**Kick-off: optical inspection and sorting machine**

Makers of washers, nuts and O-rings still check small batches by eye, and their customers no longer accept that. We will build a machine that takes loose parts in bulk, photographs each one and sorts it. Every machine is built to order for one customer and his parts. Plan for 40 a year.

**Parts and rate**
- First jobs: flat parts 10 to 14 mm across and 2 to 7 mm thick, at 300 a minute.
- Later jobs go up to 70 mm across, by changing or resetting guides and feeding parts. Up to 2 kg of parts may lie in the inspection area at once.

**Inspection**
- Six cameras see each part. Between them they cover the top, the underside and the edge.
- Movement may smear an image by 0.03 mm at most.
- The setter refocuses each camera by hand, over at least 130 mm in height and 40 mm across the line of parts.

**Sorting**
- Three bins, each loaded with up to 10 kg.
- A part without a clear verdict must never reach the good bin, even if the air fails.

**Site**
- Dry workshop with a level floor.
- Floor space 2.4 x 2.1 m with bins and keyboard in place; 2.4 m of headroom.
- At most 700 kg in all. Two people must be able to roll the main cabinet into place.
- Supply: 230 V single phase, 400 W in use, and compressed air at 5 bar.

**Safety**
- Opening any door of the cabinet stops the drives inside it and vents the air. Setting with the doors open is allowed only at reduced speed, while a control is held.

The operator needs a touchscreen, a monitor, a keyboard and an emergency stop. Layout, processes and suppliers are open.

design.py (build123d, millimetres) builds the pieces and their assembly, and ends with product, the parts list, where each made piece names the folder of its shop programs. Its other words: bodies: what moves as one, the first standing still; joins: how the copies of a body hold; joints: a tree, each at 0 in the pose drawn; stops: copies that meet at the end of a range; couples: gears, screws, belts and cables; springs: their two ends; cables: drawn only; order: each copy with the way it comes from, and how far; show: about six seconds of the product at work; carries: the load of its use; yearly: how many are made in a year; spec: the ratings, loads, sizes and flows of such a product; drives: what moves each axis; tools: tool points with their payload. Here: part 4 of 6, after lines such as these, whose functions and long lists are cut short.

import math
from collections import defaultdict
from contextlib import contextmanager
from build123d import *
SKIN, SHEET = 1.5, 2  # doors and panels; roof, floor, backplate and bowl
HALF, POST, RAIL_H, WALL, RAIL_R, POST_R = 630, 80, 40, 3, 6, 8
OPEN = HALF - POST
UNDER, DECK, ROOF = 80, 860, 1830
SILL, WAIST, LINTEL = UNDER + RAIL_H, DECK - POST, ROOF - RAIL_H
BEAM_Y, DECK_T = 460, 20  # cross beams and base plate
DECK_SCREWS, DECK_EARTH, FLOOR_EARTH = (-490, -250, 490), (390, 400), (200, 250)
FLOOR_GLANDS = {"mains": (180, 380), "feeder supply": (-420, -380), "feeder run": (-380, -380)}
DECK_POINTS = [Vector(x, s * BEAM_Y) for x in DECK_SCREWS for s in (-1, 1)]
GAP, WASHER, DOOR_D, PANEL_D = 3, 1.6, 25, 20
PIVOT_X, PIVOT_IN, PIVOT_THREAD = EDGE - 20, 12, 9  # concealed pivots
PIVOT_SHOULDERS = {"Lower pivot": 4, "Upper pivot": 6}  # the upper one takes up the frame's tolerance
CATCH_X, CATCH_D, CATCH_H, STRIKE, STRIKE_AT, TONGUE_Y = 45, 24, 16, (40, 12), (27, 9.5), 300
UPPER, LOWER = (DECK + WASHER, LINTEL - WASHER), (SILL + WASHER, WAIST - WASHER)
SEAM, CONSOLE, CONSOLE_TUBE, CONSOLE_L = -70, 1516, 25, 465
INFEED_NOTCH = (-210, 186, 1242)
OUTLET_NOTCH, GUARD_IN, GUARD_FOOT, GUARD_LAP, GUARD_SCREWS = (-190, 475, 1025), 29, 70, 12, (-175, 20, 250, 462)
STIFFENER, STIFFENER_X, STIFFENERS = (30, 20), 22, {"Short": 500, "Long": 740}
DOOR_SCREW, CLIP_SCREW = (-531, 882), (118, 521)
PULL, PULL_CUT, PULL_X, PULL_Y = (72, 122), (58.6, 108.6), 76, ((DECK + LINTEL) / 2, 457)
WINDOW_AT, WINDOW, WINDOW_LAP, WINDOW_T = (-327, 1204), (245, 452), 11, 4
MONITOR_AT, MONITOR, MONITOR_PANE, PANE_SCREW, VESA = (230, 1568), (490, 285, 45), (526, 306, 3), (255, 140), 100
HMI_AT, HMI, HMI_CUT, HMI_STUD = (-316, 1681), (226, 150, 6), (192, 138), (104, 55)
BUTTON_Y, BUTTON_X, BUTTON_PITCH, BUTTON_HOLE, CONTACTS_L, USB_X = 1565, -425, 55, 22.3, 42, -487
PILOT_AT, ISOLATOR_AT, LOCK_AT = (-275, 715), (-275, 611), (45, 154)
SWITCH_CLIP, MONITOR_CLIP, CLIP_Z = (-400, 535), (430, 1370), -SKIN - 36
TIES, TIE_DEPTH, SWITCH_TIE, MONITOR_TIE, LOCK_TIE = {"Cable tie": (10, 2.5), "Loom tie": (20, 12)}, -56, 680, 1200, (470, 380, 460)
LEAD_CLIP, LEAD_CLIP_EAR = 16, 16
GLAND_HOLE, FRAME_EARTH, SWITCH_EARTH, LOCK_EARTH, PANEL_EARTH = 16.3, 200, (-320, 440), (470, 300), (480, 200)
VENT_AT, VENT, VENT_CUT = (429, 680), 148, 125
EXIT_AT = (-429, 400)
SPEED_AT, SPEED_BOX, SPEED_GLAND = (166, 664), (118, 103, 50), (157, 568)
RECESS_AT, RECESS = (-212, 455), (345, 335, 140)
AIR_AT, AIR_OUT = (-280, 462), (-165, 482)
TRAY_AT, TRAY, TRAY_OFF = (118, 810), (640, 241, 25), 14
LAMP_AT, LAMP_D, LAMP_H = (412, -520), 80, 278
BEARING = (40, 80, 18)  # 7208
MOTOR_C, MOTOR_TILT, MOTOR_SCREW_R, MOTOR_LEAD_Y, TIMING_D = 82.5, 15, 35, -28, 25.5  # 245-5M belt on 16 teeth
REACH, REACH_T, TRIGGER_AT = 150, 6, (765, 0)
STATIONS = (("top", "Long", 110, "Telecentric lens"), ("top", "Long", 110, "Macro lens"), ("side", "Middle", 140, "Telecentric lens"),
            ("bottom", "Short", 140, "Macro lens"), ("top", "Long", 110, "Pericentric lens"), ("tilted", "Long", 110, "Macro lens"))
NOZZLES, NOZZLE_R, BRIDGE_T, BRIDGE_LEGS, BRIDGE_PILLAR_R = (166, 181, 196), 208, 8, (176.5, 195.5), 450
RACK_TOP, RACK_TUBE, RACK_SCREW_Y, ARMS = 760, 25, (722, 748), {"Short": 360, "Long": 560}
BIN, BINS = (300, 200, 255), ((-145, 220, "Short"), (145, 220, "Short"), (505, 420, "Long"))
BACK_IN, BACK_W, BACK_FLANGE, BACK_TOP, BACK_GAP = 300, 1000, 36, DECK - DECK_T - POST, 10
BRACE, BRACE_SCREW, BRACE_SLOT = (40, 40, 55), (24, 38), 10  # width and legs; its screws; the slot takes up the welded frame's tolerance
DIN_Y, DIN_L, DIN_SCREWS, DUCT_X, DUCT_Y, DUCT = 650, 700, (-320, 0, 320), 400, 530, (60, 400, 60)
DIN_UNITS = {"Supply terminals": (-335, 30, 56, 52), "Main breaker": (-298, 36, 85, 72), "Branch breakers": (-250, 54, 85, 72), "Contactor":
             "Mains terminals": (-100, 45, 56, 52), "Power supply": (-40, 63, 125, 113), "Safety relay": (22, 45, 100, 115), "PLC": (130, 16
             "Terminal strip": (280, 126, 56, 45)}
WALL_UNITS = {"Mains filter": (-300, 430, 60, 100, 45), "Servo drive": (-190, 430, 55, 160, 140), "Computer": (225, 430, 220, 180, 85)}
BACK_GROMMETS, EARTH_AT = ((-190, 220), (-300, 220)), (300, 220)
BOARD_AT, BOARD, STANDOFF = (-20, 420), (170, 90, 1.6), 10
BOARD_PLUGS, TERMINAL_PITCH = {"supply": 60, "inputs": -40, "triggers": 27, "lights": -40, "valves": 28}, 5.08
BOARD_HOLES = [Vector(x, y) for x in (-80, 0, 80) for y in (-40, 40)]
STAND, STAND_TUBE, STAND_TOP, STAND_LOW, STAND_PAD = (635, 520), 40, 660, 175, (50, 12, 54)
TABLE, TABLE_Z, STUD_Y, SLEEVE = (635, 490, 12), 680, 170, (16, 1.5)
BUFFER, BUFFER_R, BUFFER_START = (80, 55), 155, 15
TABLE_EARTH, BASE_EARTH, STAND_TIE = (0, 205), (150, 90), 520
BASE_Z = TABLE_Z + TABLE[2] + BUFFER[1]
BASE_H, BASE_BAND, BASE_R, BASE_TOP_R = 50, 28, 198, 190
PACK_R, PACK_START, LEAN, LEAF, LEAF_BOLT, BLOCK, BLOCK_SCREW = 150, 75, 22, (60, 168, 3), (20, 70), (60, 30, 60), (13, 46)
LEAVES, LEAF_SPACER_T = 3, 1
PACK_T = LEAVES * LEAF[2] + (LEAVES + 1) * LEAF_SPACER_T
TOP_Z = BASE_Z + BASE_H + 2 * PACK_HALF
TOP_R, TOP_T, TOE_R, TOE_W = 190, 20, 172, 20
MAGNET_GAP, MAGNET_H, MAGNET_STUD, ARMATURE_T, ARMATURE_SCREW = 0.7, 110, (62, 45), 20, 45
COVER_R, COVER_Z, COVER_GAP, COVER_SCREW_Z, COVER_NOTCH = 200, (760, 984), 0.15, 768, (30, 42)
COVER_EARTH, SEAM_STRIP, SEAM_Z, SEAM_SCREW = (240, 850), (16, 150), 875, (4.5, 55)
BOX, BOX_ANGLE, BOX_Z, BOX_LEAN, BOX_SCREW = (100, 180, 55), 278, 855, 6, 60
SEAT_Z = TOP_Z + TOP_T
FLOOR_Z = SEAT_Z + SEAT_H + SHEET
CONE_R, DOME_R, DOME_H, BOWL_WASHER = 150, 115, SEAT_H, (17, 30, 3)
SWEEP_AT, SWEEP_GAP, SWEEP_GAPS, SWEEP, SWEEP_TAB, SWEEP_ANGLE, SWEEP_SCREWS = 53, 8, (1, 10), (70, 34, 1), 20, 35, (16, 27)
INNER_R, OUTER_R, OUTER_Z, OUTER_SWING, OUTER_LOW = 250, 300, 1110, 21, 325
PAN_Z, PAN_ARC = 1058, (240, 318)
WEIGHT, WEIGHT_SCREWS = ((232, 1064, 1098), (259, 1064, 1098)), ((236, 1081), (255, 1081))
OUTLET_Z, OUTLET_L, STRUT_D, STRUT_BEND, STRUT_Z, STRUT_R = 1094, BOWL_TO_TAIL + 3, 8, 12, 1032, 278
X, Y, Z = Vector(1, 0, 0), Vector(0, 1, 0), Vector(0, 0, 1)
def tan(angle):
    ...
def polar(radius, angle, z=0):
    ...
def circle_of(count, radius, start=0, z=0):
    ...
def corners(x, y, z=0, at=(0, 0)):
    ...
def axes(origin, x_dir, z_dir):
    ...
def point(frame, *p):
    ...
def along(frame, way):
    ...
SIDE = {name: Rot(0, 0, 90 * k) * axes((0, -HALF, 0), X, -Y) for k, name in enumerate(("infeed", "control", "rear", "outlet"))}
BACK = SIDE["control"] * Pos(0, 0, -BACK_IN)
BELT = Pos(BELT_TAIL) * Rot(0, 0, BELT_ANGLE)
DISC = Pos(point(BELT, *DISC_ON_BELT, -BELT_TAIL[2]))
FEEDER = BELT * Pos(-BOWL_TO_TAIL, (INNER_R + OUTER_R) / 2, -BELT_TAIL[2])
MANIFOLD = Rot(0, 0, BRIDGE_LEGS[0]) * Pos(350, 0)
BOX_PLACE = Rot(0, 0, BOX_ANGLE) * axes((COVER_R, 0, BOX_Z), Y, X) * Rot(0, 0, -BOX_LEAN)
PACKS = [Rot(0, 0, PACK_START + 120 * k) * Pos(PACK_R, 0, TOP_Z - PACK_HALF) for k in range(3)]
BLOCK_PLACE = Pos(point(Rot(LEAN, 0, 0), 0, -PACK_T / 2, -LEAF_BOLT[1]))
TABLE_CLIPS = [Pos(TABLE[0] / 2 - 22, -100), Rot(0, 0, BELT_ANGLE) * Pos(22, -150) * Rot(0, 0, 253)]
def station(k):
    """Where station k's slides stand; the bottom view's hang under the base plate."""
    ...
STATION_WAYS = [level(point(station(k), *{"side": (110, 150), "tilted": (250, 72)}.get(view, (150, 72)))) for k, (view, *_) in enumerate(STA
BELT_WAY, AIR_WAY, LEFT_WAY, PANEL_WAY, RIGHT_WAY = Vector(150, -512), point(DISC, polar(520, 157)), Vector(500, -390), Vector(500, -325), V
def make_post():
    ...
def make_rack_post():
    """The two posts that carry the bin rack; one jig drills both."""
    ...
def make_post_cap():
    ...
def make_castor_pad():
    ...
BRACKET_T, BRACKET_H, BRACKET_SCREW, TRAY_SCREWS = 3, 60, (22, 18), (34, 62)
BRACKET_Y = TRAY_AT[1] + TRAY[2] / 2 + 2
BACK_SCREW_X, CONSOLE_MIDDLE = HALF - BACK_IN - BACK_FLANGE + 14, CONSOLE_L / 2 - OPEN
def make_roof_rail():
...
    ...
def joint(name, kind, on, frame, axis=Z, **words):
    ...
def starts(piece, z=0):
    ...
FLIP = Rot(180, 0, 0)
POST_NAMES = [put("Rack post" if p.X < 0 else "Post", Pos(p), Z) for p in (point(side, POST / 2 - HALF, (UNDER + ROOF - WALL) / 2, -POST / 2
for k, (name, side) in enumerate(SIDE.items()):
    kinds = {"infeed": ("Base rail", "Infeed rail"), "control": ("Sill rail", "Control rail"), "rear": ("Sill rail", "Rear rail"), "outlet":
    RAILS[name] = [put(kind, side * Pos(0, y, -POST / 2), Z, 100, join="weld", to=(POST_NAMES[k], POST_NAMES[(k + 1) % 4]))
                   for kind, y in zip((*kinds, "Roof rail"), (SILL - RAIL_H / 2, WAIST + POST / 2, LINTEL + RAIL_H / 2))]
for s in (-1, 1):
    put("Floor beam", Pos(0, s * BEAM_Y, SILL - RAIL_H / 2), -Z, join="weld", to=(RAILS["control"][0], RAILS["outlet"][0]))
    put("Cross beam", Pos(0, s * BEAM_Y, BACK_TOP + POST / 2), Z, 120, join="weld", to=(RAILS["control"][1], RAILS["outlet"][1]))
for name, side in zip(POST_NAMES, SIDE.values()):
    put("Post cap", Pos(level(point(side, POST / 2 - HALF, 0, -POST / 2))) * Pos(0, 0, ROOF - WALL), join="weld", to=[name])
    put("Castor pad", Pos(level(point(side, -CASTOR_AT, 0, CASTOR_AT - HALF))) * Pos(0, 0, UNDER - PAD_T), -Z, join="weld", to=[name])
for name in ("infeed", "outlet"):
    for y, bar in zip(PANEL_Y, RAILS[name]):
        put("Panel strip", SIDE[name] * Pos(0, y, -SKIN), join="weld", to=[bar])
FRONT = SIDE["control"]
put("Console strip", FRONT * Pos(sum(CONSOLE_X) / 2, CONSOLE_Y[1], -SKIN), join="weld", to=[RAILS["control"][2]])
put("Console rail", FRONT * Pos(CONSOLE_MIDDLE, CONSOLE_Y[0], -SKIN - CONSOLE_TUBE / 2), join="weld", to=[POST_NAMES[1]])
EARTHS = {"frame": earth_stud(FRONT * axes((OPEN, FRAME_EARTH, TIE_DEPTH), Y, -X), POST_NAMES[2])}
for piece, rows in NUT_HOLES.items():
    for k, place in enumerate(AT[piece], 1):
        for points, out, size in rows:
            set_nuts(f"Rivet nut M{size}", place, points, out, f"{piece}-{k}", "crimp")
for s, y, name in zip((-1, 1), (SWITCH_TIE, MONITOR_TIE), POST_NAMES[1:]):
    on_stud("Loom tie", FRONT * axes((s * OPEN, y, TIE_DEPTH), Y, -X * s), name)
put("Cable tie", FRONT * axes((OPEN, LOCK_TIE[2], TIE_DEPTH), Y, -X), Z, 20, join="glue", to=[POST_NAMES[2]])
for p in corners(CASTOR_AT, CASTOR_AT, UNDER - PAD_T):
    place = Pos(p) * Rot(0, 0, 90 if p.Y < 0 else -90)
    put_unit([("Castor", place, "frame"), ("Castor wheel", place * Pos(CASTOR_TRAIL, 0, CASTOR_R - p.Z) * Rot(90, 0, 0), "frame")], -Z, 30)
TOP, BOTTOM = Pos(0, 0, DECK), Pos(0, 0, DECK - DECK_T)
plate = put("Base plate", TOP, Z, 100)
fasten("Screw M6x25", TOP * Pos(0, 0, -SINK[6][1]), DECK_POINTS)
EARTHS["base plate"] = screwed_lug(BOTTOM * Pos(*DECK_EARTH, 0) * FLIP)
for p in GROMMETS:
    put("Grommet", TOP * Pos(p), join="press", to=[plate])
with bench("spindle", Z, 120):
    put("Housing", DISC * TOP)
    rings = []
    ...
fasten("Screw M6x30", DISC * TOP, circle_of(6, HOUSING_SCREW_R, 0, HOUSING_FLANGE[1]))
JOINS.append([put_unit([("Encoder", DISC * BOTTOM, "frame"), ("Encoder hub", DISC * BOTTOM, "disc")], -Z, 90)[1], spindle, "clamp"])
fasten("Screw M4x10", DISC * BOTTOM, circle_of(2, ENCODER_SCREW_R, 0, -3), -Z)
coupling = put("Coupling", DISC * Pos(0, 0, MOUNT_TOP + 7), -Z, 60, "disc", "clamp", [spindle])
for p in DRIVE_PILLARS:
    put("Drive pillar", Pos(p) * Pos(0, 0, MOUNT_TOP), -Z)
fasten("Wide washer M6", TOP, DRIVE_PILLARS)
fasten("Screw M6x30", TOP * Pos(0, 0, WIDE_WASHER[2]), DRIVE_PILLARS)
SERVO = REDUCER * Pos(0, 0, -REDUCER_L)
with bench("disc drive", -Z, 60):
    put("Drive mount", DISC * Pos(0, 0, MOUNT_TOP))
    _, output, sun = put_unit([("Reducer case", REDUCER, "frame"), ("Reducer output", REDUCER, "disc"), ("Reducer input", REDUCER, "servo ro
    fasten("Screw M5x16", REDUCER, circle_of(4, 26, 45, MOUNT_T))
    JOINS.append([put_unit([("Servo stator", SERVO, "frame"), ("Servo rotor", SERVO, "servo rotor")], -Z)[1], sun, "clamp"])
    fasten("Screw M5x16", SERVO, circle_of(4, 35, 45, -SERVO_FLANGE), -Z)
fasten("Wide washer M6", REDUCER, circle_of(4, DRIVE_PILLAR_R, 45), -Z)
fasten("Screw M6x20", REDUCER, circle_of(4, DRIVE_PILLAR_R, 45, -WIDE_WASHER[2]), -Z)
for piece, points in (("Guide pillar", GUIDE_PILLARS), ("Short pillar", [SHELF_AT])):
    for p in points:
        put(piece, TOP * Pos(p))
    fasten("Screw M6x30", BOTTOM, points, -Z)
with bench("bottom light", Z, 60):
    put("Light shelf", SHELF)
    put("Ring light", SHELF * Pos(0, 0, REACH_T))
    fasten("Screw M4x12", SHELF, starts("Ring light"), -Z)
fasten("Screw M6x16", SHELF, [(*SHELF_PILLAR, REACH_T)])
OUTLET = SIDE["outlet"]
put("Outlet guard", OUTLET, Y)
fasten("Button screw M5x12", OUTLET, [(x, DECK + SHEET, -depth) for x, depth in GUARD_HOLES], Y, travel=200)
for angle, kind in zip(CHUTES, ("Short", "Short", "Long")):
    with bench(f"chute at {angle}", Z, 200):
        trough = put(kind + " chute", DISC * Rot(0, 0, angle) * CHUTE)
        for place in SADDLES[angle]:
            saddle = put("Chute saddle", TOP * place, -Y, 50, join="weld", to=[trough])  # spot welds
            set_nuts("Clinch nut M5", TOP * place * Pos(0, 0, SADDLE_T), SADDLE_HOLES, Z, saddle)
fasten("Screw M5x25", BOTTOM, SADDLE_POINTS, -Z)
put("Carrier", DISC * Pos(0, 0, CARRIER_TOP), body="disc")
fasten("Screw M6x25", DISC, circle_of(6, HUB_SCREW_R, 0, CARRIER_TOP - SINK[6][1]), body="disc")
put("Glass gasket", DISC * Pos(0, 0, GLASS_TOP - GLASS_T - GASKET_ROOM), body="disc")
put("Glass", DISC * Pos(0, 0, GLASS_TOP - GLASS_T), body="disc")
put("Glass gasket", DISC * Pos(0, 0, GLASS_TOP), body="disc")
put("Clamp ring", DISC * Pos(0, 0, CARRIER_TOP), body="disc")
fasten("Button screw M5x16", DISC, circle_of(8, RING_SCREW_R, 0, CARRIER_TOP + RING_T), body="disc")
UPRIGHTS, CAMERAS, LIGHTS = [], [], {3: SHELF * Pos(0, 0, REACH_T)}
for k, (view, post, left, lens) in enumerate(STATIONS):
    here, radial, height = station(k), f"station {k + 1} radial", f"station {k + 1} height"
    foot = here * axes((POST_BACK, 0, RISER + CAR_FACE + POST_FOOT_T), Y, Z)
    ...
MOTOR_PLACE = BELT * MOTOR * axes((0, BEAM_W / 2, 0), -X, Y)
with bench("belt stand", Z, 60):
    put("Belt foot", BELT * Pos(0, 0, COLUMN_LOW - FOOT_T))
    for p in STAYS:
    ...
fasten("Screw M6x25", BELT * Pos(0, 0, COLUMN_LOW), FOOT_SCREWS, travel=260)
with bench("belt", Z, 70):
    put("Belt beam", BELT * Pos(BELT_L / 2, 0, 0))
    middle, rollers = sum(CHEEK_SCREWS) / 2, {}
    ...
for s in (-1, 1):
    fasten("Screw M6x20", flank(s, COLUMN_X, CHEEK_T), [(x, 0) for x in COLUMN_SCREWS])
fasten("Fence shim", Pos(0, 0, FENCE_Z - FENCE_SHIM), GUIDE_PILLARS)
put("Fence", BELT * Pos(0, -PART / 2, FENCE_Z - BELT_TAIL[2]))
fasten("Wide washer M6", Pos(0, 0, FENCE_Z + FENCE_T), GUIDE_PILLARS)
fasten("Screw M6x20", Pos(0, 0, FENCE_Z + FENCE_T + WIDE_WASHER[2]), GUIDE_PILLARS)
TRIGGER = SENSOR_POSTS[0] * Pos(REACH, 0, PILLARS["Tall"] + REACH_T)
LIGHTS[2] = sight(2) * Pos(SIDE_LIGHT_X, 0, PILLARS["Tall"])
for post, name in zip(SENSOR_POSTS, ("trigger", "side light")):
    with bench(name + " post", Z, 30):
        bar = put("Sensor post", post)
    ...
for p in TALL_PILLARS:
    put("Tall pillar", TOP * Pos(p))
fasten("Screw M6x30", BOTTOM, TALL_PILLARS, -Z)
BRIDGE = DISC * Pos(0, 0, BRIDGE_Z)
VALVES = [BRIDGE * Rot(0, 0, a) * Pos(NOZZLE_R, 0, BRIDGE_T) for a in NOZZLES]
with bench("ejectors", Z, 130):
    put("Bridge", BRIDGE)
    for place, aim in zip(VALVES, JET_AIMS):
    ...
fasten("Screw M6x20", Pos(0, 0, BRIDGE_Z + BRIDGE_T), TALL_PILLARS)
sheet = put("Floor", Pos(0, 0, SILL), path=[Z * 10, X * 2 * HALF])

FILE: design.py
EARTHS["floor"] = earth_stud(Pos(*FLOOR_EARTH, SILL + SHEET), sheet)
BOARD_PLACE = BACK * Pos(*BOARD_AT, STANDOFF)
with bench("backplate", X, 320):
    sheet = put("Backplate", BACK)
    for size, points in BACK_NUTS.items():
        set_nuts(f"Clinch nut M{size}", BACK * Pos(0, 0, -SHEET), points, -Z, sheet)
    din = put("DIN rail", BACK * Pos(0, DIN_Y, 0))
    fasten("Button screw M4x8", BACK, [(x, DIN_Y, 1) for x in DIN_SCREWS])
    for piece, (x, width, _, _) in DIN_UNITS.items():
        for k in range(2 if piece == "Contactor" else 1):
            put(piece, BACK * Pos(x + k * (width + 3), DIN_Y, 0), Z, 20, join="snap", to=[din])
    for piece, (x, y, *_) in WALL_UNITS.items():
        put(piece, BACK * Pos(x, y, 0))
        fasten("Button screw M4x8", BACK * Pos(0, 0, 2), unit_screws(piece))
    for s in (-1, 1):
        put("Duct", BACK * Pos(s * DUCT_X, DUCT_Y, 0))
    fasten("Button screw M4x8", BACK * Pos(0, 0, 2), DUCT_SCREWS)
    fasten("Board spacer", BACK * Pos(*BOARD_AT, 0), BOARD_HOLES)
    put("Strobe board", BOARD_PLACE)
    fasten("Screw M3x16", BOARD_PLACE * Pos(0, 0, BOARD[2]), BOARD_HOLES)
    for at in BACK_GROMMETS:
        put("Sheet grommet", BACK * Pos(*at, 0), join="press", to=[sheet])
    put("Earth lug", BACK * Pos(*EARTH_AT, 0))
    fasten("Screw M6x12", BACK, [(*EARTH_AT, 1)])
    fasten("Nut M6", BACK, [(*EARTH_AT, -SHEET)], -Z)
fasten("Screw M6x16", HERE, [(BACK_SCREW_X, s * BEAM_Y, SILL + 2 * SHEET) for s in (-1, 1)])
for s in (-1, 1):
    place = BACK * Pos(s * BEAM_Y, BACK_TOP, 0)
    put("Backplate brace", place)
    fasten("Screw M6x16", place, [(0, -BRACKET_T, BRACE_SCREW[0])], -Y)
    fasten("Button screw M5x12", place, [(0, -BRACE_SCREW[1], BRACKET_T)])
fasten("Button screw M5x12", Pos(0, 0, SILL + SHEET), DECK_POINTS, travel=60)
for at in FLOOR_GLANDS.values():
    put("Gland", Pos(*at, SILL + SHEET))
    put("Gland nut", Pos(*at, SILL), -Z, 30)


def through_panel(front, back, place, body="frame"):
    """A unit for a round hole: its front goes in from outside, and its back is screwed on behind the skin."""
    put(front, place, Z, 50, body)
    put(back, place * Pos(0, 0, -SKIN), -Z, 50, body)


def with_legend(piece, place, body="frame"):
    put("Legend plate", place, body=body)
    put(piece, place * Pos(0, 0, LEGEND_T), Z, 50, body)
    put("Ring nut", place * Pos(0, 0, -SKIN), -Z, 50, body)


# Doors: side, piece, hinged at, heights, seam, height of its pull, how far it opens
CATCHES = {}
for key, side, x, y, up in (*[((name, UPPER[0]), SIDE[name], 0, LINTEL, -Y) for name in ("infeed", "rear", "outlet")],
                            (("control", UPPER[0]), FRONT, SEAM, DECK, Y), *[((name, LOWER[0]), SIDE[name], 0, SILL, Y) for name in ("control", "rear")]):
    place = side * axes((x, y, -DOOR_D - CATCH_D / 2), X, up)
    CATCHES[key] = put("Catch", place), place
    fasten("Screw M4x25", place, [(s * CATCH_X, 0, CATCH_H) for s in (-1, 1)])
SWING = 130  # the left infeed door meets the belt's tail first; it opens further only when feeder and belt are taken away
DOORS = (("infeed", "Left infeed door", -1, UPPER, 0, PULL_Y[0], 15.5), ("infeed", "Right infeed door", 1, UPPER, 0, PULL_Y[0], SWING),
         ("control", "Window door", -1, (UPPER[0], CONSOLE - WASHER), SEAM, PULL_Y[0], SWING), ("control", "Monitor door", 1, UPPER, SEAM, PULL_Y[0], SWING),
         ("control", "Switch door", -1, LOWER, 0, PULL_Y[1], SWING), ("control", "Lock door", 1, LOWER, 0, PULL_Y[1], SWING),
         ("rear", "Left rear door", -1, UPPER, 0, PULL_Y[0], SWING), ("rear", "Right rear door", 1, UPPER, 0, PULL_Y[0], SWING),
         ("rear", "Left lower rear door", -1, LOWER, 0, sum(LOWER) / 2, SWING), ("rear", "Right lower rear door", 1, LOWER, 0, sum(LOWER) / 2, SWING),
         ("outlet", "Left outlet door", -1, UPPER, 0, PULL_Y[0], SWING), ("outlet", "Right outlet door", 1, UPPER, 0, PULL_Y[0], 120))
for name, piece, s, (low, high), seam, pull_y, swing in DOORS:
    side, body = SIDE[name], piece.lower()
    pivots = [(s * PIVOT_X, y, -PIVOT_IN) for y in (low - WASHER, high + WASHER)]
    fasten("Door washer", side, pivots[:1], Y)
    with bench(body, along(side, Z), 80, [along(side, Z) * (DOOR_D + 2), Z * (ROOF - DECK)] if name in ("infeed", "outlet") else None):
        leaf = put(piece, side, body=body)
        free = {"infeed": INFEED_NOTCH[2], "outlet": OUTLET_NOTCH[2]}.get(name, low)
        free_to = high - STRIKE_AT[1] - STRIKE[1] / 2 if name == "outlet" else high  # an outlet door's stiffener just fits between notch and strike
        put(("Long" if free_to - free > STIFFENERS["Long"] else "Short") + " stiffener", side * Pos(seam + s * STIFFENER_X, (free + free_to) / 2, -SKIN - STIFFENER[1] / 2), -Z, 30, body, "weld", [leaf])
        if piece == "Monitor door":
            screen = side * Pos(*MONITOR_AT, 0)
            put("Monitor strap", screen * Pos(0, 0, -SKIN), -Z, 60, body, "weld", [leaf])  # spot welds
            put_unit([("Monitor", screen * Pos(0, 0, -SKIN), body), ("Monitor glass", screen * Pos(0, 0, -SKIN - 4), body)])
            fasten("Button screw M4x8", screen, starts("Monitor", -2 * SKIN), -Z, body)
            on_stud("Cable clip", behind(side, MONITOR_CLIP), leaf, body, FLIP)
            put("Monitor pane", screen, body=body)
            fasten("Button screw M4x10", screen, corners(*PANE_SCREW, MONITOR_PANE[2]), Z, body)
            fasten("Nut M4", screen, corners(*PANE_SCREW, -SKIN), -Z, body)
        if piece == "Window door":
            put("Window gasket", side * Pos(*WINDOW_AT, 0), Z, 20, body, "snap", [leaf])
            put("Window pane", side * Pos(*WINDOW_AT, PANE_Z), Z, 20, body, "snap", ["Window gasket-1"])
        if piece == "Switch door":
            put("Door tongue", side * Pos(0, TONGUE_Y, 0), -Z, 30, body, "weld", [leaf])
            with_legend("Pilot lamp", side * Pos(*PILOT_AT, 0), body)
            put_unit([("Isolator plate", side * Pos(*ISOLATOR_AT, 0), body), ("Isolator knob", side * Pos(*ISOLATOR_AT, 6), body)])
            on_stud("Cable clip", behind(side, SWITCH_CLIP), leaf, body, FLIP)
            put("Isolator body", side * Pos(*ISOLATOR_AT, -SKIN), -Z, 40, body)
            EARTHS[body] = earth_stud(behind(side, SWITCH_EARTH), leaf, body)
        if piece == "Lock door":
            place = side * Pos(*LOCK_AT, 0)
            through_panel("Cam lock", "Ring nut", place, body)
            lock = [put("Lock cam", place, -Z, 50, "lock"), "Cam lock-1"]
            joint("lock", "hinge", body, place, -Z, range=[0, 90], holds_by=lock)
            EARTHS[body] = earth_stud(behind(side, LOCK_EARTH), leaf, body)
            put("Cable tie", behind(side, LOCK_TIE[:2]) * Rot(0, 0, 90), Z, 30, body, "glue", [leaf])
        at = strike_at(s, (low, high), seam)
        put("Strike", side * Pos(*at, -SKIN), -Z, 30, body)
        fasten("One-way screw", side, fixings("Strike", at), body=body)  # a strike that came off would stay on its magnet and report the door as shut
        put("Pull", side * Pos(seam + s * PULL_X, pull_y, 0), Z, 30, body, "snap", [leaf])
    for screw, p, up in zip(PIVOT_SHOULDERS, pivots, (Y, -Y)):
        fasten(screw, side, [p], up, path=[along(side, up) * 80, along(side, -Z) * 110])
    joint(body, "hinge", "frame", side * Pos(*pivots[0]), Y * s, range=[0, swing], holds_by="hand", **({"after": {"lock door": 90}} if piece == "Switch door" else {}))
    STOPS.append({"joint": body, "at": 0, "between": [leaf, CATCHES[name, low][0]]})
fasten("Button screw M5x8", SIDE["infeed"], [DOOR_SCREW], body="left infeed door")
fasten("Nut M5", SIDE["infeed"], [(*DOOR_SCREW, -SKIN)], -Z, "left infeed door")

# Panels and roof
INFEED, RECESS_BACK = SIDE["infeed"], -SKIN - RECESS[2]
AIR_SET = INFEED * Pos(*AIR_AT, RECESS_BACK + SKIN)
PANEL_CLIP = behind(INFEED, CLIP_SCREW) * Rot(0, 0, -90) * Pos(0, -LEAD_CLIP_EAR)
with bench("infeed panel", -Y, 40):
    sheet = put("Infeed panel", INFEED)
    box = put("Recess", INFEED * Pos(*RECESS_AT, RECESS_BACK) * Rot(0, 180, 0), Z, join="weld", to=[sheet])
    put("Sheet grommet", INFEED * Pos(*AIR_OUT, RECESS_BACK + SKIN), join="press", to=[box])
    put("Air set", AIR_SET)
    fasten("Button screw M4x8", AIR_SET, starts("Air set", -SKIN), -Z)
    put("Filter fan", INFEED * Pos(*VENT_AT, 0), join="snap", to=[sheet])
    put_unit([("Belt controller", INFEED * Pos(*SPEED_AT, 0), "frame"), ("Speed display", INFEED * Pos(*SPEED_AT, SPEED_BOX[2]) * Pos(-30, 24, 0), "frame")])
    fasten("Button screw M4x8", INFEED, fixings("Belt controller", SPEED_AT, -SKIN), -Z)
    through_panel("Gland", "Gland nut", INFEED * Pos(*SPEED_GLAND, 0))
    EARTHS["infeed panel"] = earth_stud(behind(INFEED, PANEL_EARTH), sheet)
    put("Lead clip", PANEL_CLIP)
    fasten("Button screw M5x10", INFEED, [CLIP_SCREW])
    fasten("Nut M5", PANEL_CLIP, [(0, LEAD_CLIP_EAR, SKIN)])
with bench("outlet panel", -X, 60):
    put("Exit filter", OUTLET * Pos(*EXIT_AT, 0), join="snap", to=[put("Outlet panel", OUTLET)])
for side in (INFEED, OUTLET):
    fasten("Button screw M5x8", side, PANEL_SCREWS)
with bench("control panel", X, 70):
    put("Control panel", FRONT)
    put_unit([("Touchscreen", FRONT * Pos(*HMI_AT, 0), "frame"), ("Touchscreen glass", FRONT * Pos(*HMI_AT, HMI[2] - 2), "frame")])
    fasten("Nut M4", FRONT, corners(*HMI_STUD, -SKIN, HMI_AT), -Z)
    through_panel("USB port", "Ring nut", FRONT * Pos(USB_X, BUTTON_Y, 0))
    for piece, at in zip(("Black button", "Stop button", "Green button", "Key selector", "Selector", "Selector"), BUTTONS):
        with_legend(piece, FRONT * Pos(*at, 0))
fasten("Button screw M5x12", FRONT, CONSOLE_SCREWS[::2])
fasten("Button screw M5x8", FRONT, CONSOLE_SCREWS[1::2])
LAMP = Pos(*LAMP_AT, ROOF + SHEET)
with bench("roof", Z, 30):
    put("Roof", Pos(0, 0, ROOF))
    put_unit([("Lamp base", LAMP, "frame"), ("Lamp lens", LAMP * Pos(0, 0, LAMP_H - LAMP_LENS), "frame")])
    fasten("Button screw M4x8", LAMP, starts("Lamp base", -SHEET), -Z)
fasten("Button screw M5x12", Pos(0, 0, ROOF + SHEET), LID_SCREWS)

# Keyboard tray and bins
TRAY_PLACE = FRONT * axes((*TRAY_AT, 0), -X, -Y) * Rot(0, 0, 180)
for s in (-1, 1):
    place = FRONT * Pos(TRAY_AT[0] + s * (TRAY[0] / 2 + BRACKET_T), BRACKET_Y, 0) * Rot(0, 0, 0 if s < 0 else 180)
    with bench(f"{'left' if s < 0 else 'right'} tray bracket", X, 60):
        set_nuts("Clinch nut M5", place, [(0, 0, z) for z in TRAY_SCREWS], -X, put("Tray bracket", place))
    fasten("Screw M6x16", place, [(BRACKET_SCREW[0], k * BRACKET_SCREW[1], BRACKET_T) for k in (-1, 1)])
tray = put("Tray", TRAY_PLACE, Y)
for s in (-1, 1):
    fasten("Button screw M5x8", FRONT, [(TRAY_AT[0] + s * (TRAY[0] / 2 - SHEET), BRACKET_Y, z) for z in TRAY_SCREWS], -X * s)
DESK = FRONT * axes((TRAY_AT[0], TRAY_AT[1] + SHEET, 150), X, Y)
put("Keyboard", DESK * Pos(-70, 0, 0), join="rests", to=[tray])
put("Mouse", DESK * Pos(255, 0, 0), join="rests", to=[tray])
hangers = []
with bench("bin rack", -X, 40):
    bar = put("Rack bar", OUTLET * Pos(0, RACK_Y, RACK_TUBE / 2))
    for x, z, kind in BINS:
        hangers.append([])
        for s in (-1, 1):
            place = OUTLET * Pos(x + s * (BIN[1] + RACK_TUBE) / 2, RACK_TOP - RACK_TUBE / 2, RACK_TUBE + ARMS[kind] / 2)
            hangers[-1].append(put(kind + " rack arm", place, join="weld", to=[bar]))
            put("Arm plug", place * Pos(0, 0, ARMS[kind] / 2), Z, 20, join="press", to=hangers[-1][-1:])
        put("Bin stop", OUTLET * axes((x, RACK_TOP - RACK_TUBE / 2, z - (BIN[0] + RACK_TUBE - 1) / 2), Y, X), X, 40, join="weld", to=hangers[-1])
    for s in (-1, 1):
        put("Bar plug", OUTLET * axes((s * HALF, RACK_Y, RACK_TUBE / 2), Z, X * s), Z, 20, join="press", to=[bar])
fasten("Screw M6x16", OUTLET, corners(HALF - POST / 2, RACK_SCREW_Y[1] - RACK_Y, WALL, (0, RACK_Y)), travel=42)
for (x, z, _), arms in zip(BINS, hangers):
    put("Bin", OUTLET * axes((x, RACK_TOP, z), Z, Y), X, 340, join="rests", to=arms)

# The feeder, on its own welded stand
STAND_PLACE, BOWL = Pos(FEEDER.position), FEEDER * Pos(0, 0, FLOOR_Z)
BASE, MAGNET = FEEDER * Pos(0, 0, BASE_Z), FEEDER * Pos(0, 0, TOP_Z - ARMATURE_T - MAGNET_GAP - MAGNET_H)
LEG_TIE = STAND_PLACE * axes((LEG_X, STAND[1] / 2, STAND_TIE), Z, Y)

with bench("feeder", along(FEEDER, -X), 200):
    legs = [put("Stand leg", STAND_PLACE * Pos(p)) for p in corners(LEG_X, LEG_Y, sum(LEG_Z) / 2)]
    for z, kind in ((STAND_LOW, "Short stand rail"), (STAND_TOP - STAND_TUBE / 2, "Stud rail")):
        for k, s in enumerate((-1, 1)):
            put("Long stand rail", STAND_PLACE * Pos(0, s * LEG_Y, z), Y * s, join="weld", to=legs[k::2])
            put(kind, STAND_PLACE * Pos(s * LEG_X, 0, z) * Rot(0, 0, 90), -Y * s, join="weld", to=legs[2 * k:2 * k + 2])
    for p in corners(LEG_X, STUD_Y, STAND_TOP - STAND_TUBE):  # each weld is dressed flush under its nut; its chamfer is left off
        put("Stud sleeve", STAND_PLACE * Pos(p), join="weld", to=[f"Stud rail-{1 + (p.X > 0)}"])
    for leg, p in zip(legs, corners(LEG_X, LEG_Y)):
        put("Leg cap", STAND_PLACE * Pos(p) * Pos(0, 0, LEG_Z[1]), join="weld", to=[leg])
        put("Leg pad", STAND_PLACE * Pos(p) * Pos(0, 0, STAND_PAD[2]), -Z, join="weld", to=[leg])
    EARTHS["stand"] = earth_stud(STAND_PLACE * axes((TABLE_EARTH[0], STAND[1] / 2, STAND_TOP - STAND_TUBE / 2), Z, Y), "Long stand rail-4")
    on_stud("Loom tie", LEG_TIE, legs[-1])
    for k, p in enumerate(corners(LEG_X, LEG_Y)):
        with bench(f"levelling foot {k + 1}", -Z, 50):
            put("Levelling foot", STAND_PLACE * Pos(p))
            fasten("Nut M12", STAND_PLACE * Pos(p), [(0, 0, STAND_PAD[2] - NUT[12][1])], travel=60)
    with bench("table", Z, 100):
        put("Table", STAND_PLACE * Pos(0, 0, TABLE_Z))
        fasten("Stud M12x90", STAND_PLACE, corners(LEG_X, STUD_Y, TABLE_Z + TABLE[2]))
        fasten("Thin nut M12", STAND_PLACE, corners(LEG_X, STUD_Y, TABLE_Z), -Z, travel=85)
        fasten("Nut M12", STAND_PLACE, corners(LEG_X, STUD_Y, STAND_TOP + NUT[12][1]), -Z, travel=80)
    fasten("Nut M12", STAND_PLACE, corners(LEG_X, STUD_Y, STAND_TOP - STAND_TUBE), -Z)
    TABLE_PLACE = STAND_PLACE * Pos(0, 0, TABLE_Z + TABLE[2])
    for place in TABLE_CLIPS:
        put("Lead clip", TABLE_PLACE * place)
        fasten("Button screw M5x12", TABLE_PLACE * place, [(0, LEAD_CLIP_EAR, SKIN)])
    EARTHS["table"] = screwed_lug(TABLE_PLACE * Pos(TABLE_EARTH) * Rot(0, 0, 90))
    with bench("feeder drive", Z, 40):
        base = put("Feeder base", BASE)
        EARTHS["feeder base"] = screwed_lug(BASE * Pos(polar(*BASE_EARTH)) * FLIP)
        for z, out in ((WEB_SINK, -Z), (BASE_H - WEB_SINK, Z)):  # they keep the magnet's lead off the shaking iron
            set_nuts("Lead bush", BASE, [LEAD_HOLE + Z * z], out, base)
        for p in circle_of(3, BUFFER_R, BUFFER_START, -BUFFER[1]):
            put("Buffer", BASE * Pos(p), -Z, 20)
        fasten("Stud M10x80", BASE, corners(*MAGNET_STUD, BASE_H - WEB_SINK + 65))
        fasten("Nut M10", MAGNET, corners(*MAGNET_STUD, -NUT[10][1]), travel=40)
        put("Feeder magnet", MAGNET, Z, 40)
        fasten("Nut M10", MAGNET, corners(*MAGNET_STUD, 8))
        for pack in PACKS:
            put("Spring block", FEEDER * pack * BLOCK_PLACE)
        fasten("Screw M8x45", FEEDER * Pos(0, 0, BLOCK[1]), block_screws(False))
        with bench("top plate", Z, 40):
            put("Top plate", FEEDER * Pos(0, 0, TOP_Z), body="bowl")
            put("Armature", FEEDER * Pos(0, 0, TOP_Z), -Z, body="bowl")
            fasten("Screw M8x30", FEEDER * Pos(0, 0, SEAT_Z), starts("Armature"), body="bowl")
            for pack in PACKS:
                put("Spring block", FEEDER * pack * FLIP * BLOCK_PLACE, body="bowl")
            fasten("Screw M8x45", FEEDER * Pos(0, 0, -BLOCK[1]), block_screws(True), -Z, "bowl")
        for pack in PACKS:
            spring = FEEDER * pack * Rot(LEAN - 90, 0, 0)
            for k in range(LEAVES + 1):
                z = k * (LEAF[2] + LEAF_SPACER_T) - PACK_T / 2
                for s, body, outermost in ((1, "frame", LEAVES), (-1, "bowl", 0)):
                    if k != outermost:
                        put("Leaf spacer", spring * Pos(0, s * LEAF_BOLT[1], z), X, 70, body)
                if k < LEAVES:
                    low, high = (list(point(spring, 0, s * LEAF_BOLT[1], z + LEAF_SPACER_T + LEAF[2] / 2)) for s in (1, -1))
                    SPRINGS.append({"copy": put("Leaf", spring * Pos(0, 0, z + LEAF_SPACER_T), X, 70), "from": ["frame", low], "to": ["bowl", high]})
            for turn, body in ((HERE, "frame"), (FLIP, "bowl")):
                end = spring * turn * Pos(0, LEAF_BOLT[1], PACK_T / 2 - LEAF_SPACER_T)
                put("Leaf clamp", end, X, 70, body)
                fasten("Screw M10x35", end, [(s * LEAF_BOLT[0], 0, LEAF_CLAMP_T) for s in (-1, 1)], body=body)  # class 10.9, tightened to 65 N m
    fasten("Screw M8x25", FEEDER, circle_of(3, BUFFER_R, BUFFER_START, TABLE_Z), -Z)
    put("Bowl spacer", FEEDER * Pos(0, 0, SEAT_Z), body="bowl")
    with bench("bowl", Z, 50):  # TIG-welded, then lined
        cone = put("Bowl cone", BOWL, body="bowl")
        put("Bowl seat", FEEDER * Pos(0, 0, SEAT_Z), -Z, 40, "bowl", "weld", [cone])
        for k, word in enumerate(("First", "Second", "Third", "Fourth", "Fifth")):
            put(word + " spiral", FEEDER * spiral_place(k), Z, 110, "bowl", "weld", [cone])
        put("Strut", FEEDER * axes((0, 0, STRUT_Z), -X, Y), X, 60, "bowl", "weld", [cone])
        inner = put("Inner wall", BOWL, Z, 80, "bowl", "weld", [cone])
        track = put("Outer track", FEEDER * OUTER_PLACE, OUTER_PLACE.inverse().z_axis.direction, 90, "bowl", "weld", [inner])
        wall = put("Outer wall", BOWL, Z, 140, "bowl", "weld", [track])
        put("Sixth spiral", FEEDER * spiral_place(5), Z, 110, "bowl", "weld", [cone])
        track, blade = put("Selector track", FEEDER * SELECTOR, along(SELECTOR.inverse(), Z), 110, "bowl", "weld", [inner]), DEFLECTOR[1] - DEFLECTOR[0]
        put("Deflector", FEEDER * SELECTOR * axes(DEFLECTOR[0] + blade / 2 + Z * (SHEET + 10), blade, Z.cross(blade)), -Y, 40, "bowl", "weld", [track])
        put("Filling lip", FEEDER * FILLING_PLACE, Y, 30, "bowl", "weld", [inner])
        put("Catch pan", FEEDER * Pos(0, 0, PAN_Z), -Z, 90, "bowl", "weld", [wall, cone])
        spout = put("Outlet", FEEDER * Pos(0, -(INNER_R + OUTER_R) / 2, OUTLET_Z) * FLIP, X, 40, "bowl", "weld", [wall, inner])  # its floor on the outer wall; at its mouth, each side butts on a wall's end
        put("Outlet rib", FEEDER * axes((0, (SHEET - INNER_R - OUTER_R) / 2, OUTLET_Z), X, -Y), -Y, 40, "bowl", "weld", [spout])
        put("Balance weight", BOWL, polar(1, 245), 30, "bowl")
        for angle, z in WEIGHT_SCREWS:
            fasten("Screw M4x12", FEEDER, [polar(OUTER_R + WALL, angle, z)], polar(1, angle), "bowl")
            fasten("Lock nut M4", FEEDER, [polar(OUTER_R - SHEET - 0.02, angle, z)], -polar(1, angle), "bowl", 10)
        put("Height wiper", FEEDER * SWEEP_PLACE, Z, 50, "bowl")
        outside = math.sqrt(INNER_R ** 2 - SWEEP_TAB ** 2 / 4) - INNER_R - SHEET
        fasten("Button screw M4x10", FEEDER * SWEEP_PLACE, [(0, SWEEP[2], z) for z in SWEEP_SCREWS], Y, "bowl")
        fasten("Lock nut M4", FEEDER * SWEEP_PLACE, [(0, outside, z) for z in SWEEP_SCREWS], -Y, "bowl", 10)
    put("Bowl spacer", BOWL, Z, 120, "bowl")
    put("Bowl dome", BOWL, Z, 120, "bowl")
    fasten("Washer M16", BOWL, [(0, 0, DOME_H)], body="bowl", travel=60)
    fasten("Bolt M16x90", BOWL, [(0, 0, DOME_H + BOWL_WASHER[2])], body="bowl")  # 17 of thread in the top plate, and 3 clear of the armature
    for angle in range(45, 360, 90):
        with bench(f"toe clamp at {angle}", Z, 18, [Z * 18, along(FEEDER, polar(70, angle))]):
            put("Toe clamp", FEEDER * axes(polar(TOE_R, angle, SEAT_Z), polar(1, angle), polar(1, angle - 90)), body="bowl")
            fasten("Bolt M8x30", FEEDER, [polar(TOE_R, angle, SEAT_Z + TOE_H)], body="bowl")
    with bench("drive cover", along(FEEDER, -Y), 120):
        cover = put("Drive cover", FEEDER)
        for turn in (HERE, Rot(0, 180, 0)):
            put("Seam strip", FEEDER * Pos(0, 0, SEAM_Z) * turn, -X, 20, join="weld", to=[cover])  # spot welds
        angle = COVER_EARTH[0]
        EARTHS["cover"] = earth_stud(FEEDER * axes(polar(COVER_R - SKIN - 0.02, *COVER_EARTH), polar(1, angle + 90), -polar(1, angle)), cover)
        put("Feeder controller", FEEDER * BOX_PLACE)
        fasten("Button screw M4x8", FEEDER * BOX_PLACE, starts("Feeder controller", -SKIN - 0.04), -Z)
    put("Rear cover", FEEDER, Y, 120)
    for piece, places in (("Button screw M5x10", [(a, COVER_SCREW_Z) for a in COVER_SCREWS]), ("Button screw M4x8", SEAM_SCREWS)):
        for angle, z in places:
            fasten(piece, FEEDER, [polar(COVER_R, angle, z)], polar(1, angle))
# The leaning leaves twist the bowl as it rises. The stroke ends where the magnet's gap closes; feeding takes half of it.
BOWL_PITCH = round(2 * math.pi * PACK_R * tan(LEAN))
STROKE = round(360 * MAGNET_GAP / BOWL_PITCH, 2)
joint("bowl", "screw", "frame", FEEDER * Pos(0, 0, TOP_Z), range=[-STROKE, STROKE], pitch=BOWL_PITCH, flexes="Leaf-1")  # all nine leaves bend


# ---------------------------------------------------------------- cables and air tubes
CABLES, LANES = [], defaultdict(int)
GREY_LEAD, AIR_TUBE, EARTH_WIRE = "grey plastic", "blue plastic", "green plastic"
TOP_RUN, MIDDLE_RUN, LOW_RUN = DUCT_Y + DUCT[1] / 2 + 14, DUCT_Y + 25, DUCT_Y - DUCT[1] / 2 - 50


def cable(d, *way, finish="black rubber", bend=None):
    """A cable along straight runs between points, or (body, point), with rounded corners."""
    stops, through = [p if isinstance(p, tuple) else ("frame", p) for p in way], []
    for k, ((first, a), (second, b)) in enumerate(zip(stops, stops[1:])):
        run, lead, trail = b - a, k > 0, k < len(stops) - 2
        cut = min((bend or 5 * d) / run.length, 1 / max(lead + trail, 1))
        for body, p in ((first, a + run * cut * lead), (second, b - run * cut * trail)):
            if not through or (p - Vector(through[-1][1])).length > 0.5:
                through.append([body, list(p), list(run.normalized())])
    CABLES.append({"d": d, "finish": finish, "through": through})


def run(frame, *points, body=None):
    return [(body, point(frame, *p)) if body else point(frame, *p) for p in points]


def lane(key, count):
    """The next free one of so many places in a duct or a grommet."""
    LANES[key] += 1
    return (LANES[key] - 1) % count


def terminal(piece, end, dx=0, depth=30):
    """From a terminal on the top (1) or bottom (-1) of a unit on the backplate, out to the level run beside it."""
    if piece in DIN_UNITS:
        (x, _, height, _), y, to = DIN_UNITS[piece], DIN_Y, TOP_RUN if end > 0 else MIDDLE_RUN
    elif piece in WALL_UNITS:
        (x, y, _, height, _), to = WALL_UNITS[piece], MIDDLE_RUN if end > 0 else LOW_RUN
    else:
        (x, y), height, to, depth = BOARD_AT, BOARD[1] - 4, MIDDLE_RUN if end > 0 else LOW_RUN, STANDOFF + BOARD[2] + 5
    return run(BACK, (x + dx, y + end * height / 2, depth), (x + dx, to, depth))


def duct(side, start, end):
    """Along the left (-1) or right (1) duct, from one height to another."""
    k = lane(side, 42)
    x, depth = side * DUCT_X + 7 * (k % 7 - 3), 22 + 6.5 * (k // 7)
    return run(BACK, (x, start, depth), (x, end, depth))


def jumper(d, a, b, side=-1, **words):
    """Between two terminals on the backplate."""
    cable(d, *a, *(duct(side, a[1].Z, b[1].Z) if abs(a[1].Z - b[1].Z) > 1 else []), *b[::-1], **words)


def home(way, side, end, height=DECK + 45):
    """Down through a grommet of the base plate, over the backplate, and along a duct to a terminal."""
    k = lane(tuple(way), 9)
    at, level_z = way + (polar(9.5, 45 * k) if k < 8 else Vector()), BACK_TOP + 18 + 5 * lane("under the plate", 6)
    clear = [Vector(x, 90 + 5 * k, level_z) for x in (0, 260)] * (way.X < 0 < way.Y)  # round the bottom view's slides
    return [at + Z * height, at + Z * level_z, *clear, *duct(side, level_z, end[1].Z), *end[::-1]]


def back_grommet(which):
    at = Vector(BACK_GROMMETS[which]) + polar(9, 60 * lane(which + 2, 6))
    return run(BACK, (at.X, at.Y, -70), (at.X, at.Y, 45))


def through_backplate(which, end):
    """From behind the backplate through one of its grommets to a terminal on any run."""
    return [*back_grommet(which), *([] if abs(end[1].Z - LOW_RUN) < 1 else duct(-1, LOW_RUN, end[1].Z)), *end[::-1]]


def through_floor(name):
    """From under the cabinet straight up through a gland."""
    return [Vector(*FLOOR_GLANDS[name], z) for z in (45, 220)]


def strobe(plug, channel, count):
    return terminal("Strobe board", 1, BOARD_PLUGS[plug] + (2 * channel - count + 1) * TERMINAL_PITCH)


def loom(side, *heights):
    """Along a post of the control side, through the tie beside a door's hinge; the loop before it leaves slack for the door's swing."""
    off = polar(6, 90 * lane(side + 4, 4))
    return run(FRONT, *[(side * (OPEN - tie_height("Loom tie")) + off.X, y, TIE_DEPTH + off.Y) for y in heights])


def over_hinge():
    return [*loom(-1, SWITCH_CLIP[1] - 45, TOP_RUN), *run(FRONT, (45 - PIVOT_X, TOP_RUN, -180))]


def lug(name, body=None):
    return run(EARTHS[name], (0, 21, 3), (0, 50, 10), body=body)


# Mains, 24 V and earth on the backplate
cable(9, *[Vector(FLOOR_GLANDS["mains"][0], HALF + y, 6) for y in (260, 0)], *through_floor("mains"), *through_backplate(1, terminal("Supply terminals", -1, -5)))
for dx, end in ((-12, terminal("Supply terminals", 1, -5, 20)), (12, terminal("Main breaker", 1))):
    cable(7, *run(FRONT, (ISOLATOR_AT[0] - dx, ISOLATOR_AT[1] - 27, CLIP_Z), (ISOLATOR_AT[0] - dx, SWITCH_CLIP[1] + dx, CLIP_Z),
                  (SWITCH_CLIP[0] - 50, SWITCH_CLIP[1] + dx, CLIP_Z), body="switch door"),
          *over_hinge(), *end[::-1], bend=45)
for a, b in ((("Main breaker", -1), ("Mains filter", 1, 10)), (("Mains filter", -1), ("Branch breakers", 1)), (("Branch breakers", -1, -18), ("Power supply", -1)),
             (("Branch breakers", -1, 0, 44), ("Contactor", -1, 0, 44)), (("Contactor", 1), ("Contactor", 1, 48)), (("Contactor", -1, 48, 52), ("Mains terminals", -1, -14, 22)),
             (("Mains terminals", -1, -5, 18), ("Servo drive", 1, -12, 22))):
    jumper(6, terminal(*a), terminal(*b))
for a, b in ((("Power supply", 1, 0, 60), ("Terminal strip", 1, -54, 20)), (("Terminal strip", 1, -45, 14), ("PLC", 1, 70)), (("Terminal strip", 1, -36, 24), ("Safety relay", 1, 18, 44)),
             (("Terminal strip", -1, -54, 20), ("Computer", 1, 90, 20)), (("Terminal strip", -1, -45, 20), ("Strobe board", -1, BOARD_PLUGS["supply"])), (("PLC", -1, -70, 38), ("Strobe board", -1, BOARD_PLUGS["inputs"])),
             (("PLC", -1, 60, 56), ("Computer", 1, -20, 56)), (("PLC", -1, -55, 60), ("Servo drive", 1, 12, 100)), (("Safety relay", -1, 18, 50), ("PLC", -1, -40, 50)),
             (("Safety relay", -1, -18, 60), ("Contactor", -1, -14, 60)), (("Safety relay", -1, -9, 64), ("Contactor", -1, 34, 64))):
    jumper(5, terminal(*a), terminal(*b), 1, finish=GREY_LEAD)
jumper(4, terminal("Supply terminals", -1, 9, 14), terminal("Terminal strip", -1, -36, 14), finish=EARTH_WIRE)
jumper(4, run(BACK, (EARTH_AT[0], EARTH_AT[1] + 21, 3), (EARTH_AT[0], LOW_RUN, 12)), terminal("Terminal strip", -1, -27, 20), 1, finish=EARTH_WIRE)
lock_tie = tie_height("Cable tie")
for k, (way, side, height) in enumerate((
        (lug("frame"), 1, LOW_RUN), (lug("base plate"), 1, BACK_TOP + 10), (lug("infeed panel"), -1, LOW_RUN), ([*lug("floor"), *back_grommet(0)], 1, LOW_RUN),
        ([*lug("switch door", "switch door"), *run(FRONT, *[(SWITCH_CLIP[0] + x, SWITCH_CLIP[1], CLIP_Z + 9) for x in (50, -40)], body="switch door"), *over_hinge()], -1, TOP_RUN + 25),
        ([*lug("lock door", "lock door"), *run(FRONT, (LOCK_TIE[0], LOCK_TIE[1] - 15, -SKIN - lock_tie), (LOCK_TIE[0], LOCK_TIE[2] + 90, -SKIN - lock_tie), body="lock door"),
          *run(FRONT, *[(OPEN - lock_tie, y, TIE_DEPTH) for y in (LOCK_TIE[2] + 90, LOCK_TIE[1])])], 1, LOW_RUN))):
    cable(4, *way, *duct(side, height, MIDDLE_RUN), *terminal("Terminal strip", -1, 9 * k - 18, 20)[::-1], finish=EARTH_WIRE)

# Cameras and lights: each camera's network lead and trigger lead hang in a loop beside its post
for k, (view, post, left, _) in enumerate(STATIONS):
    radial, height, camera = f"station {k + 1} radial", f"station {k + 1} height", CAMERAS[k]
    trigger = terminal("Strobe board", -1, BOARD_PLUGS["triggers"] + (k - len(STATIONS) / 2) * TERMINAL_PITCH)
    for d, y, port in ((6, 5, terminal("Computer", -1, 24 * k - 60, 40)), (4, -8.5, trigger)):
        lead = run(camera, (0, y, 62), (0, y, 150), body=height)
        if view == "bottom":
            cable(d, *lead, *run(BACK, (200 + y, lead[1][1].Z - 60, -120), (200 + y, BACK_TOP + 30, -70)), *duct(1, BACK_TOP + 30, LOW_RUN), *port[::-1], bend=60)
        else:
            cable(d, *lead, (radial, STATION_WAYS[k] + X * y + Z * (lead[1][1].Z + 30 * (view != "side") - 60 * (view == "side"))), *home(STATION_WAYS[k], 1, port), bend=60)
    light, beside = LIGHTS[k], STATION_WAYS[k] + polar(14, 45)
    start = {"top": [(radial, point(light, 0, 0, 10) + along(station(k), Y) * y) for y in (50, 85)], "tilted": run(light, (-31, 0, -7), (-70, 0, -7), body=height),
             "side": run(light, (0, 0, 0), (0, 0, 40), (60, 50, 40)), "bottom": run(light, (50, 0, 10), (100, 10, 10))}[view]
    last = start[-1][1] if isinstance(start[-1], tuple) else start[-1]
    cable(4, *start, beside + Z * last.Z, *home(STATION_WAYS[k], -1, strobe("lights", k, len(STATIONS))), finish=GREY_LEAD)

# Disc, belt and trigger
for d, dy, dx in ((7, -5, -12), (5, 5, 12)):
    cable(d, *run(SERVO, (44, dy, -78), (90, 4 * dy, -78)), *through_backplate(0, terminal("Servo drive", -1, dx, 60)), bend=60)
cable(5, *run(DISC * BOTTOM, (0, 31, -22), (0, 130, -22)), *duct(1, BACK_TOP + 50, TOP_RUN), *terminal("PLC", 1, -60)[::-1], finish=GREY_LEAD)
cable(9, *run(MOTOR_PLACE, (-43, 0, 24 - MOTOR_L), (-75, 0, 24 - MOTOR_L)), *run(BELT, *[(x, MOTOR_LEAD_Y, TIE_Z + TIE_T + tie_height("Cable tie")) for x in (125, 345)], (400, -80, -75)), BELT_WAY + Z * (DECK + 60),
      BELT_WAY + Z * (SPEED_AT[1] + 60), *run(INFEED, (*SPEED_AT, -70), (*SPEED_AT, 0)), bend=60)
cable(12, *run(INFEED * Pos(*SPEED_AT, 0), (-35, SPEED_BOX[1] / 2, 30), (-30, 72, 30), (62, 72, 20), (92, 20, 14), (84, -70, 16), (25, -64, 36)), bend=60)
cable(8, *run(INFEED * Pos(*SPEED_AT, 0), (25, -64, 36), (0, -66, 50)), *run(INFEED * Pos(*SPEED_GLAND, 0), (0, 0, 52), (0, 0, -50)),
      *run(PANEL_CLIP, *[(x, 0, LEAD_CLIP / 2) for x in (-30, 50)]), *through_backplate(1, terminal("Mains terminals", -1, 5, 26)))
cable(4, *run(INFEED * Pos(*SPEED_AT, 0), (0, -7, 0), (0, -7, -70)), *through_backplate(0, terminal("PLC", -1, -25, 26)), finish=GREY_LEAD)  # run, speed and alarm
cable(4, *run(TRIGGER, (0, 0, 30), (0, 0, 60), (-REACH - 30, 0, 60)), *home(LEFT_WAY, -1, terminal("PLC", 1, -48), BRIDGE_Z), finish=GREY_LEAD)

# Air, from the coiled hose in the recess to the three valves
cable(8, *run(AIR_SET, (-52, 20, 30), (-66, 20, 30), (-70, -30, 60)), *[point(AIR_SET, Vector(55, -38, 84 + 1.1 * k) + polar(112 - 2.5 * k, 200 + 45 * k)) for k in range(15)], finish=GREY_LEAD, bend=60)
RECESS_WAY = INFEED * Pos(*AIR_OUT, RECESS_BACK)
cable(8, *run(AIR_SET, (66, 20, 30)), *run(RECESS_WAY, (0, 0, SKIN + 30), (0, 0, -120)), AIR_WAY + Z * (BACK_TOP - 120), AIR_WAY + Z * (BRIDGE_Z + 20),
      *run(BRIDGE * MANIFOLD * Pos(0, 0, BRIDGE_T), (0, -70, 9), (0, -23, 9)), finish=AIR_TUBE)
for x, y, end in ((38, 9, terminal("Safety relay", -1, 0, 30)), (0, -9, terminal("PLC", -1, 5, 26))):  # dump valve, pressure switch
    cable(4, *run(AIR_SET, (x, 72, 30), (x, 95, 30)), *run(RECESS_WAY, (0, 60, 40), (0, y, 30), (0, y, -60)), *through_backplate(0, end))
for k, place in enumerate(VALVES):
    cable(6, *run(BRIDGE * MANIFOLD * Pos(0, 0, BRIDGE_T), (18 * k - 18, 0, 28), (18 * k - 18, 0, 65)), *run(place, (75, 0, 16), (26, 0, 16)), finish=AIR_TUBE)
    cable(4, *run(place, (0, 0, 56), (0, 0, 100)), *home(AIR_WAY, -1, strobe("valves", k, len(VALVES)), BRIDGE_Z + 110))

# Operator's side, lamp, fan and door switches
CORNER = Vector(OPEN - 40, 50 - OPEN)
cable(6, *run(FRONT, (*HMI_AT, -38), (*HMI_AT, -85)), *home(PANEL_WAY, -1, terminal("PLC", 1, 50), CONSOLE), finish=GREY_LEAD)
cable(4, *run(FRONT, (USB_X, BUTTON_Y, -14), (USB_X, BUTTON_Y, -85)), *home(PANEL_WAY, 1, terminal("Computer", 1, 60, 40), CONSOLE - 40))
# Two cores from reset, start and the plain selectors; four, for two channels, from the stop button, from start's second and third contacts and from the key selector
for k, d, unit, dx in ((0, 4, "Safety relay", -18), (1, 5, "Safety relay", -9), (2, 5, "Safety relay", 0), (3, 5, "Safety relay", 9), (2, 4, "PLC", -32), (4, 4, "PLC", -14), (5, 4, "PLC", -5)):
    x, y = BUTTONS[k][0] + 5 * (unit == "PLC"), BUTTONS[k][1]
    cable(d, *run(FRONT, (x, y, LEGEND_T - CONTACTS_L), (x, y, -85), (x, CONSOLE - 20, -100)), *home(PANEL_WAY, -1, terminal(unit, 1, dx, 24), CONSOLE - 120), finish=GREY_LEAD)
for dx, d, end in ((0, 7, terminal("Computer", 1, 30, 46)), (20, 4, terminal("Terminal strip", 1, -9, 20))):
    below = MONITOR_CLIP[1] + 10 - dx
    cable(d, *run(FRONT, (MONITOR_AT[0] + 100 - dx, MONITOR_AT[1] - 100, CLIP_Z), (MONITOR_AT[0] + 100 - dx, below, CLIP_Z), (MONITOR_CLIP[0] + 50, below, CLIP_Z), body="monitor door"),
          *loom(1, below + 35, MONITOR_TIE - 80), *home(RIGHT_WAY, 1, end, DECK + 140), bend=45)
cable(4, *run(FRONT, (*PILOT_AT, LEGEND_T - CONTACTS_L), (*PILOT_AT, -70), (SWITCH_CLIP[0] + 50, SWITCH_CLIP[1], CLIP_Z), (SWITCH_CLIP[0] - 40, SWITCH_CLIP[1], CLIP_Z), body="switch door"),
      *over_hinge(), *duct(-1, TOP_RUN + 25, TOP_RUN), *terminal("Terminal strip", 1, 0, 20)[::-1], finish=GREY_LEAD)
cable(5, *run(LAMP, (0, 0, 0), (0, 0, -90)), CORNER + Z * (LINTEL - 90), *home(LEFT_WAY, -1, terminal("PLC", 1, 30)))
cable(4, *run(INFEED * Pos(*VENT_AT, 0), (0, -VENT_CUT / 2, -30), (0, -110, -50), (20, -110, -130)), *run(BACK, (-DUCT_X, VENT_AT[1] - 60, 100), (-DUCT_X, TOP_RUN, 50)),
      *terminal("Terminal strip", 1, 9, 20)[::-1])
for (name, low), (_, place) in CATCHES.items():
    inward, start = along(SIDE[name], -Z), point(place, 0, 0, CATCH_H / 2)
    lead, end = [start + inward * CATCH_D / 2, start + inward * 70], terminal("Safety relay", 1, 0, 52 + 6 * lane("doors", len(CATCHES)))
    if (name, low) == ("rear", LOWER[0]):
        cable(4, *lead, *through_backplate(0, end))
    elif low == LOWER[0]:
        cable(4, *lead, *duct(1, LOW_RUN - 60, TOP_RUN), *end[::-1])
    elif name == "control":
        cable(4, *lead, *home(STATION_WAYS[0], 1, end))
    else:
        way = LEFT_WAY if name == "infeed" else RIGHT_WAY
        cable(4, *lead, *home(way, 1, end, lead[1].Z))

# Feeder: the magnet's lead; the earth wires; the supply and the run signal, which hang along the stand together and go in under the cabinet
CONTROL, TABLE_TOP = FEEDER * BOX_PLACE, TABLE_Z + TABLE[2]
edge_clip, inner_clip = (TABLE_PLACE * place * Pos(0, 0, LEAD_CLIP / 2) for place in TABLE_CLIPS)
gland = run(CONTROL, (-26, -BOX[1] / 2 - 18, BOX[2] / 2), (-26, -BOX[1] / 2 - 60, BOX[2] / 2))
cable(7, *gland, *run(inner_clip, (20, 0, 0), (-20, 0, 0)), *run(FEEDER, (LEAD_HOLE.X, LEAD_HOLE.Y, TABLE_TOP + 12), (LEAD_HOLE.X, LEAD_HOLE.Y, MAGNET.position.Z + 60)), *run(MAGNET, (20, -46, 60)))
for way in ([*gland, *run(inner_clip, (20, 4.5, 0), (-20, 4.5, 0)), *lug("table")[::-1]], [*lug("table"), *lug("feeder base")[::-1]], [*lug("cover"), *run(MAGNET, (-125, -60, 22), (-60, -20, 22))],
            [*lug("table"), point(TABLE_PLACE, -50, STAND[1] / 2 + 20, 12), *lug("stand")[::-1]]):
    cable(3, *way, finish=EARTH_WIRE)
side_x = STAND[0] / 2 + 8
for d, x, off, name, end in ((7, 22, -2, "feeder supply", terminal("Mains terminals", -1, 14, 22)), (4, 38, 3.5, "feeder run", terminal("PLC", -1, -10, 22))):
    cable(d, *run(CONTROL, (x, -BOX[1] / 2 - 18, BOX[2] / 2), (x, -BOX[1] / 2 - 60, BOX[2] / 2)), *run(edge_clip, *[(u, off, 0) for u in (-15, 30, 58)]),
          *run(STAND_PLACE * Pos(off + 2, 0), (side_x, -10, 560), (side_x, 110, 370), (side_x, 200, 480), (side_x + 8, STAND[1] / 2 + 25, 650)),
          *run(LEG_TIE, *[(z - STAND_TIE, off, tie_height("Loom tie")) for z in (620, 45)]), *through_floor(name), *through_backplate(1, end), bend=70)

def copies(name, piece):
    return [place * piece for place in AT[name]]


if __name__ == "__main__":
    assembly = Compound(children=[
        *copies("Rack post", make_rack_post()),  # Rack post
        *copies("Post", make_post()),  # Post
        *copies("Base rail", make_base_rail()),  # Base rail
        *copies("Infeed rail", make_infeed_rail()),  # Infeed rail
        *copies("Roof rail", make_roof_rail()),  # Roof rail
        *copies("Sill rail", make_sill_rail()),  # Sill rail
        *copies("Control rail", make_control_rail()),  # Control rail
        *copies("Rear rail", make_rear_rail()),  # Rear rail
        *copies("Waist rail", make_waist_rail()),  # Waist rail
        *copies("Floor beam", make_floor_beam()),  # Floor beam
        *copies("Cross beam", make_cross_beam()),  # Cross beam
        *copies("Post cap", make_post_cap()),  # Post cap
        *copies("Castor pad", make_castor_pad()),  # Castor pad
        *copies("Panel strip", make_panel_strip()),  # Panel strip
        *copies("Console strip", make_console_strip()),  # Console strip
        *copies("Console rail", make_console_rail()),  # Console rail
        *copies("Weld stud", make_weld_stud()),  # Weld stud
        *copies("Earth lug", make_earth_lug()),  # Earth lug
        *copies("Nut M6", make_nut(6)),  # Nut M6
        *copies("Rivet nut M6", make_rivet_nut(6)),  # Rivet nut M6
        *copies("Rivet nut M5", make_rivet_nut(5)),  # Rivet nut M5
        *copies("Rivet nut M4", make_rivet_nut(4)),  # Rivet nut M4
        *copies("Loom tie", make_tie("Loom tie")),  # Loom tie
        *copies("Cable tie", make_tie("Cable tie")),  # Cable tie
        *copies("Castor", make_castor()),  # Castor
        *copies("Castor wheel", make_castor_wheel()),  # Castor wheel
        *copies("Base plate", make_base_plate()),  # Base plate
        *copies("Screw M6x25", make_cap_screw(6, 25)),  # Screw M6x25
        *copies("Screw M6x12", make_cap_screw(6, 12)),  # Screw M6x12
        *copies("Grommet", make_grommet(DECK_T)),  # Grommet
        *copies("Housing", make_housing()),  # Housing
        *copies("Spindle bearing outer", make_ring(54.2, *BEARING[1:])),  # Spindle bearing outer
        *copies("Spindle bearing inner", make_ring(BEARING[0], 54, BEARING[2])),  # Spindle bearing inner
        *copies("Bearing spacer", make_bearing_spacer()),  # Bearing spacer
        *copies("Bearing cap", make_bearing_cap()),  # Bearing cap
        *copies("Screw M5x16", make_cap_screw(5, 16)),  # Screw M5x16
        *copies("Spindle", make_spindle()),  # Spindle
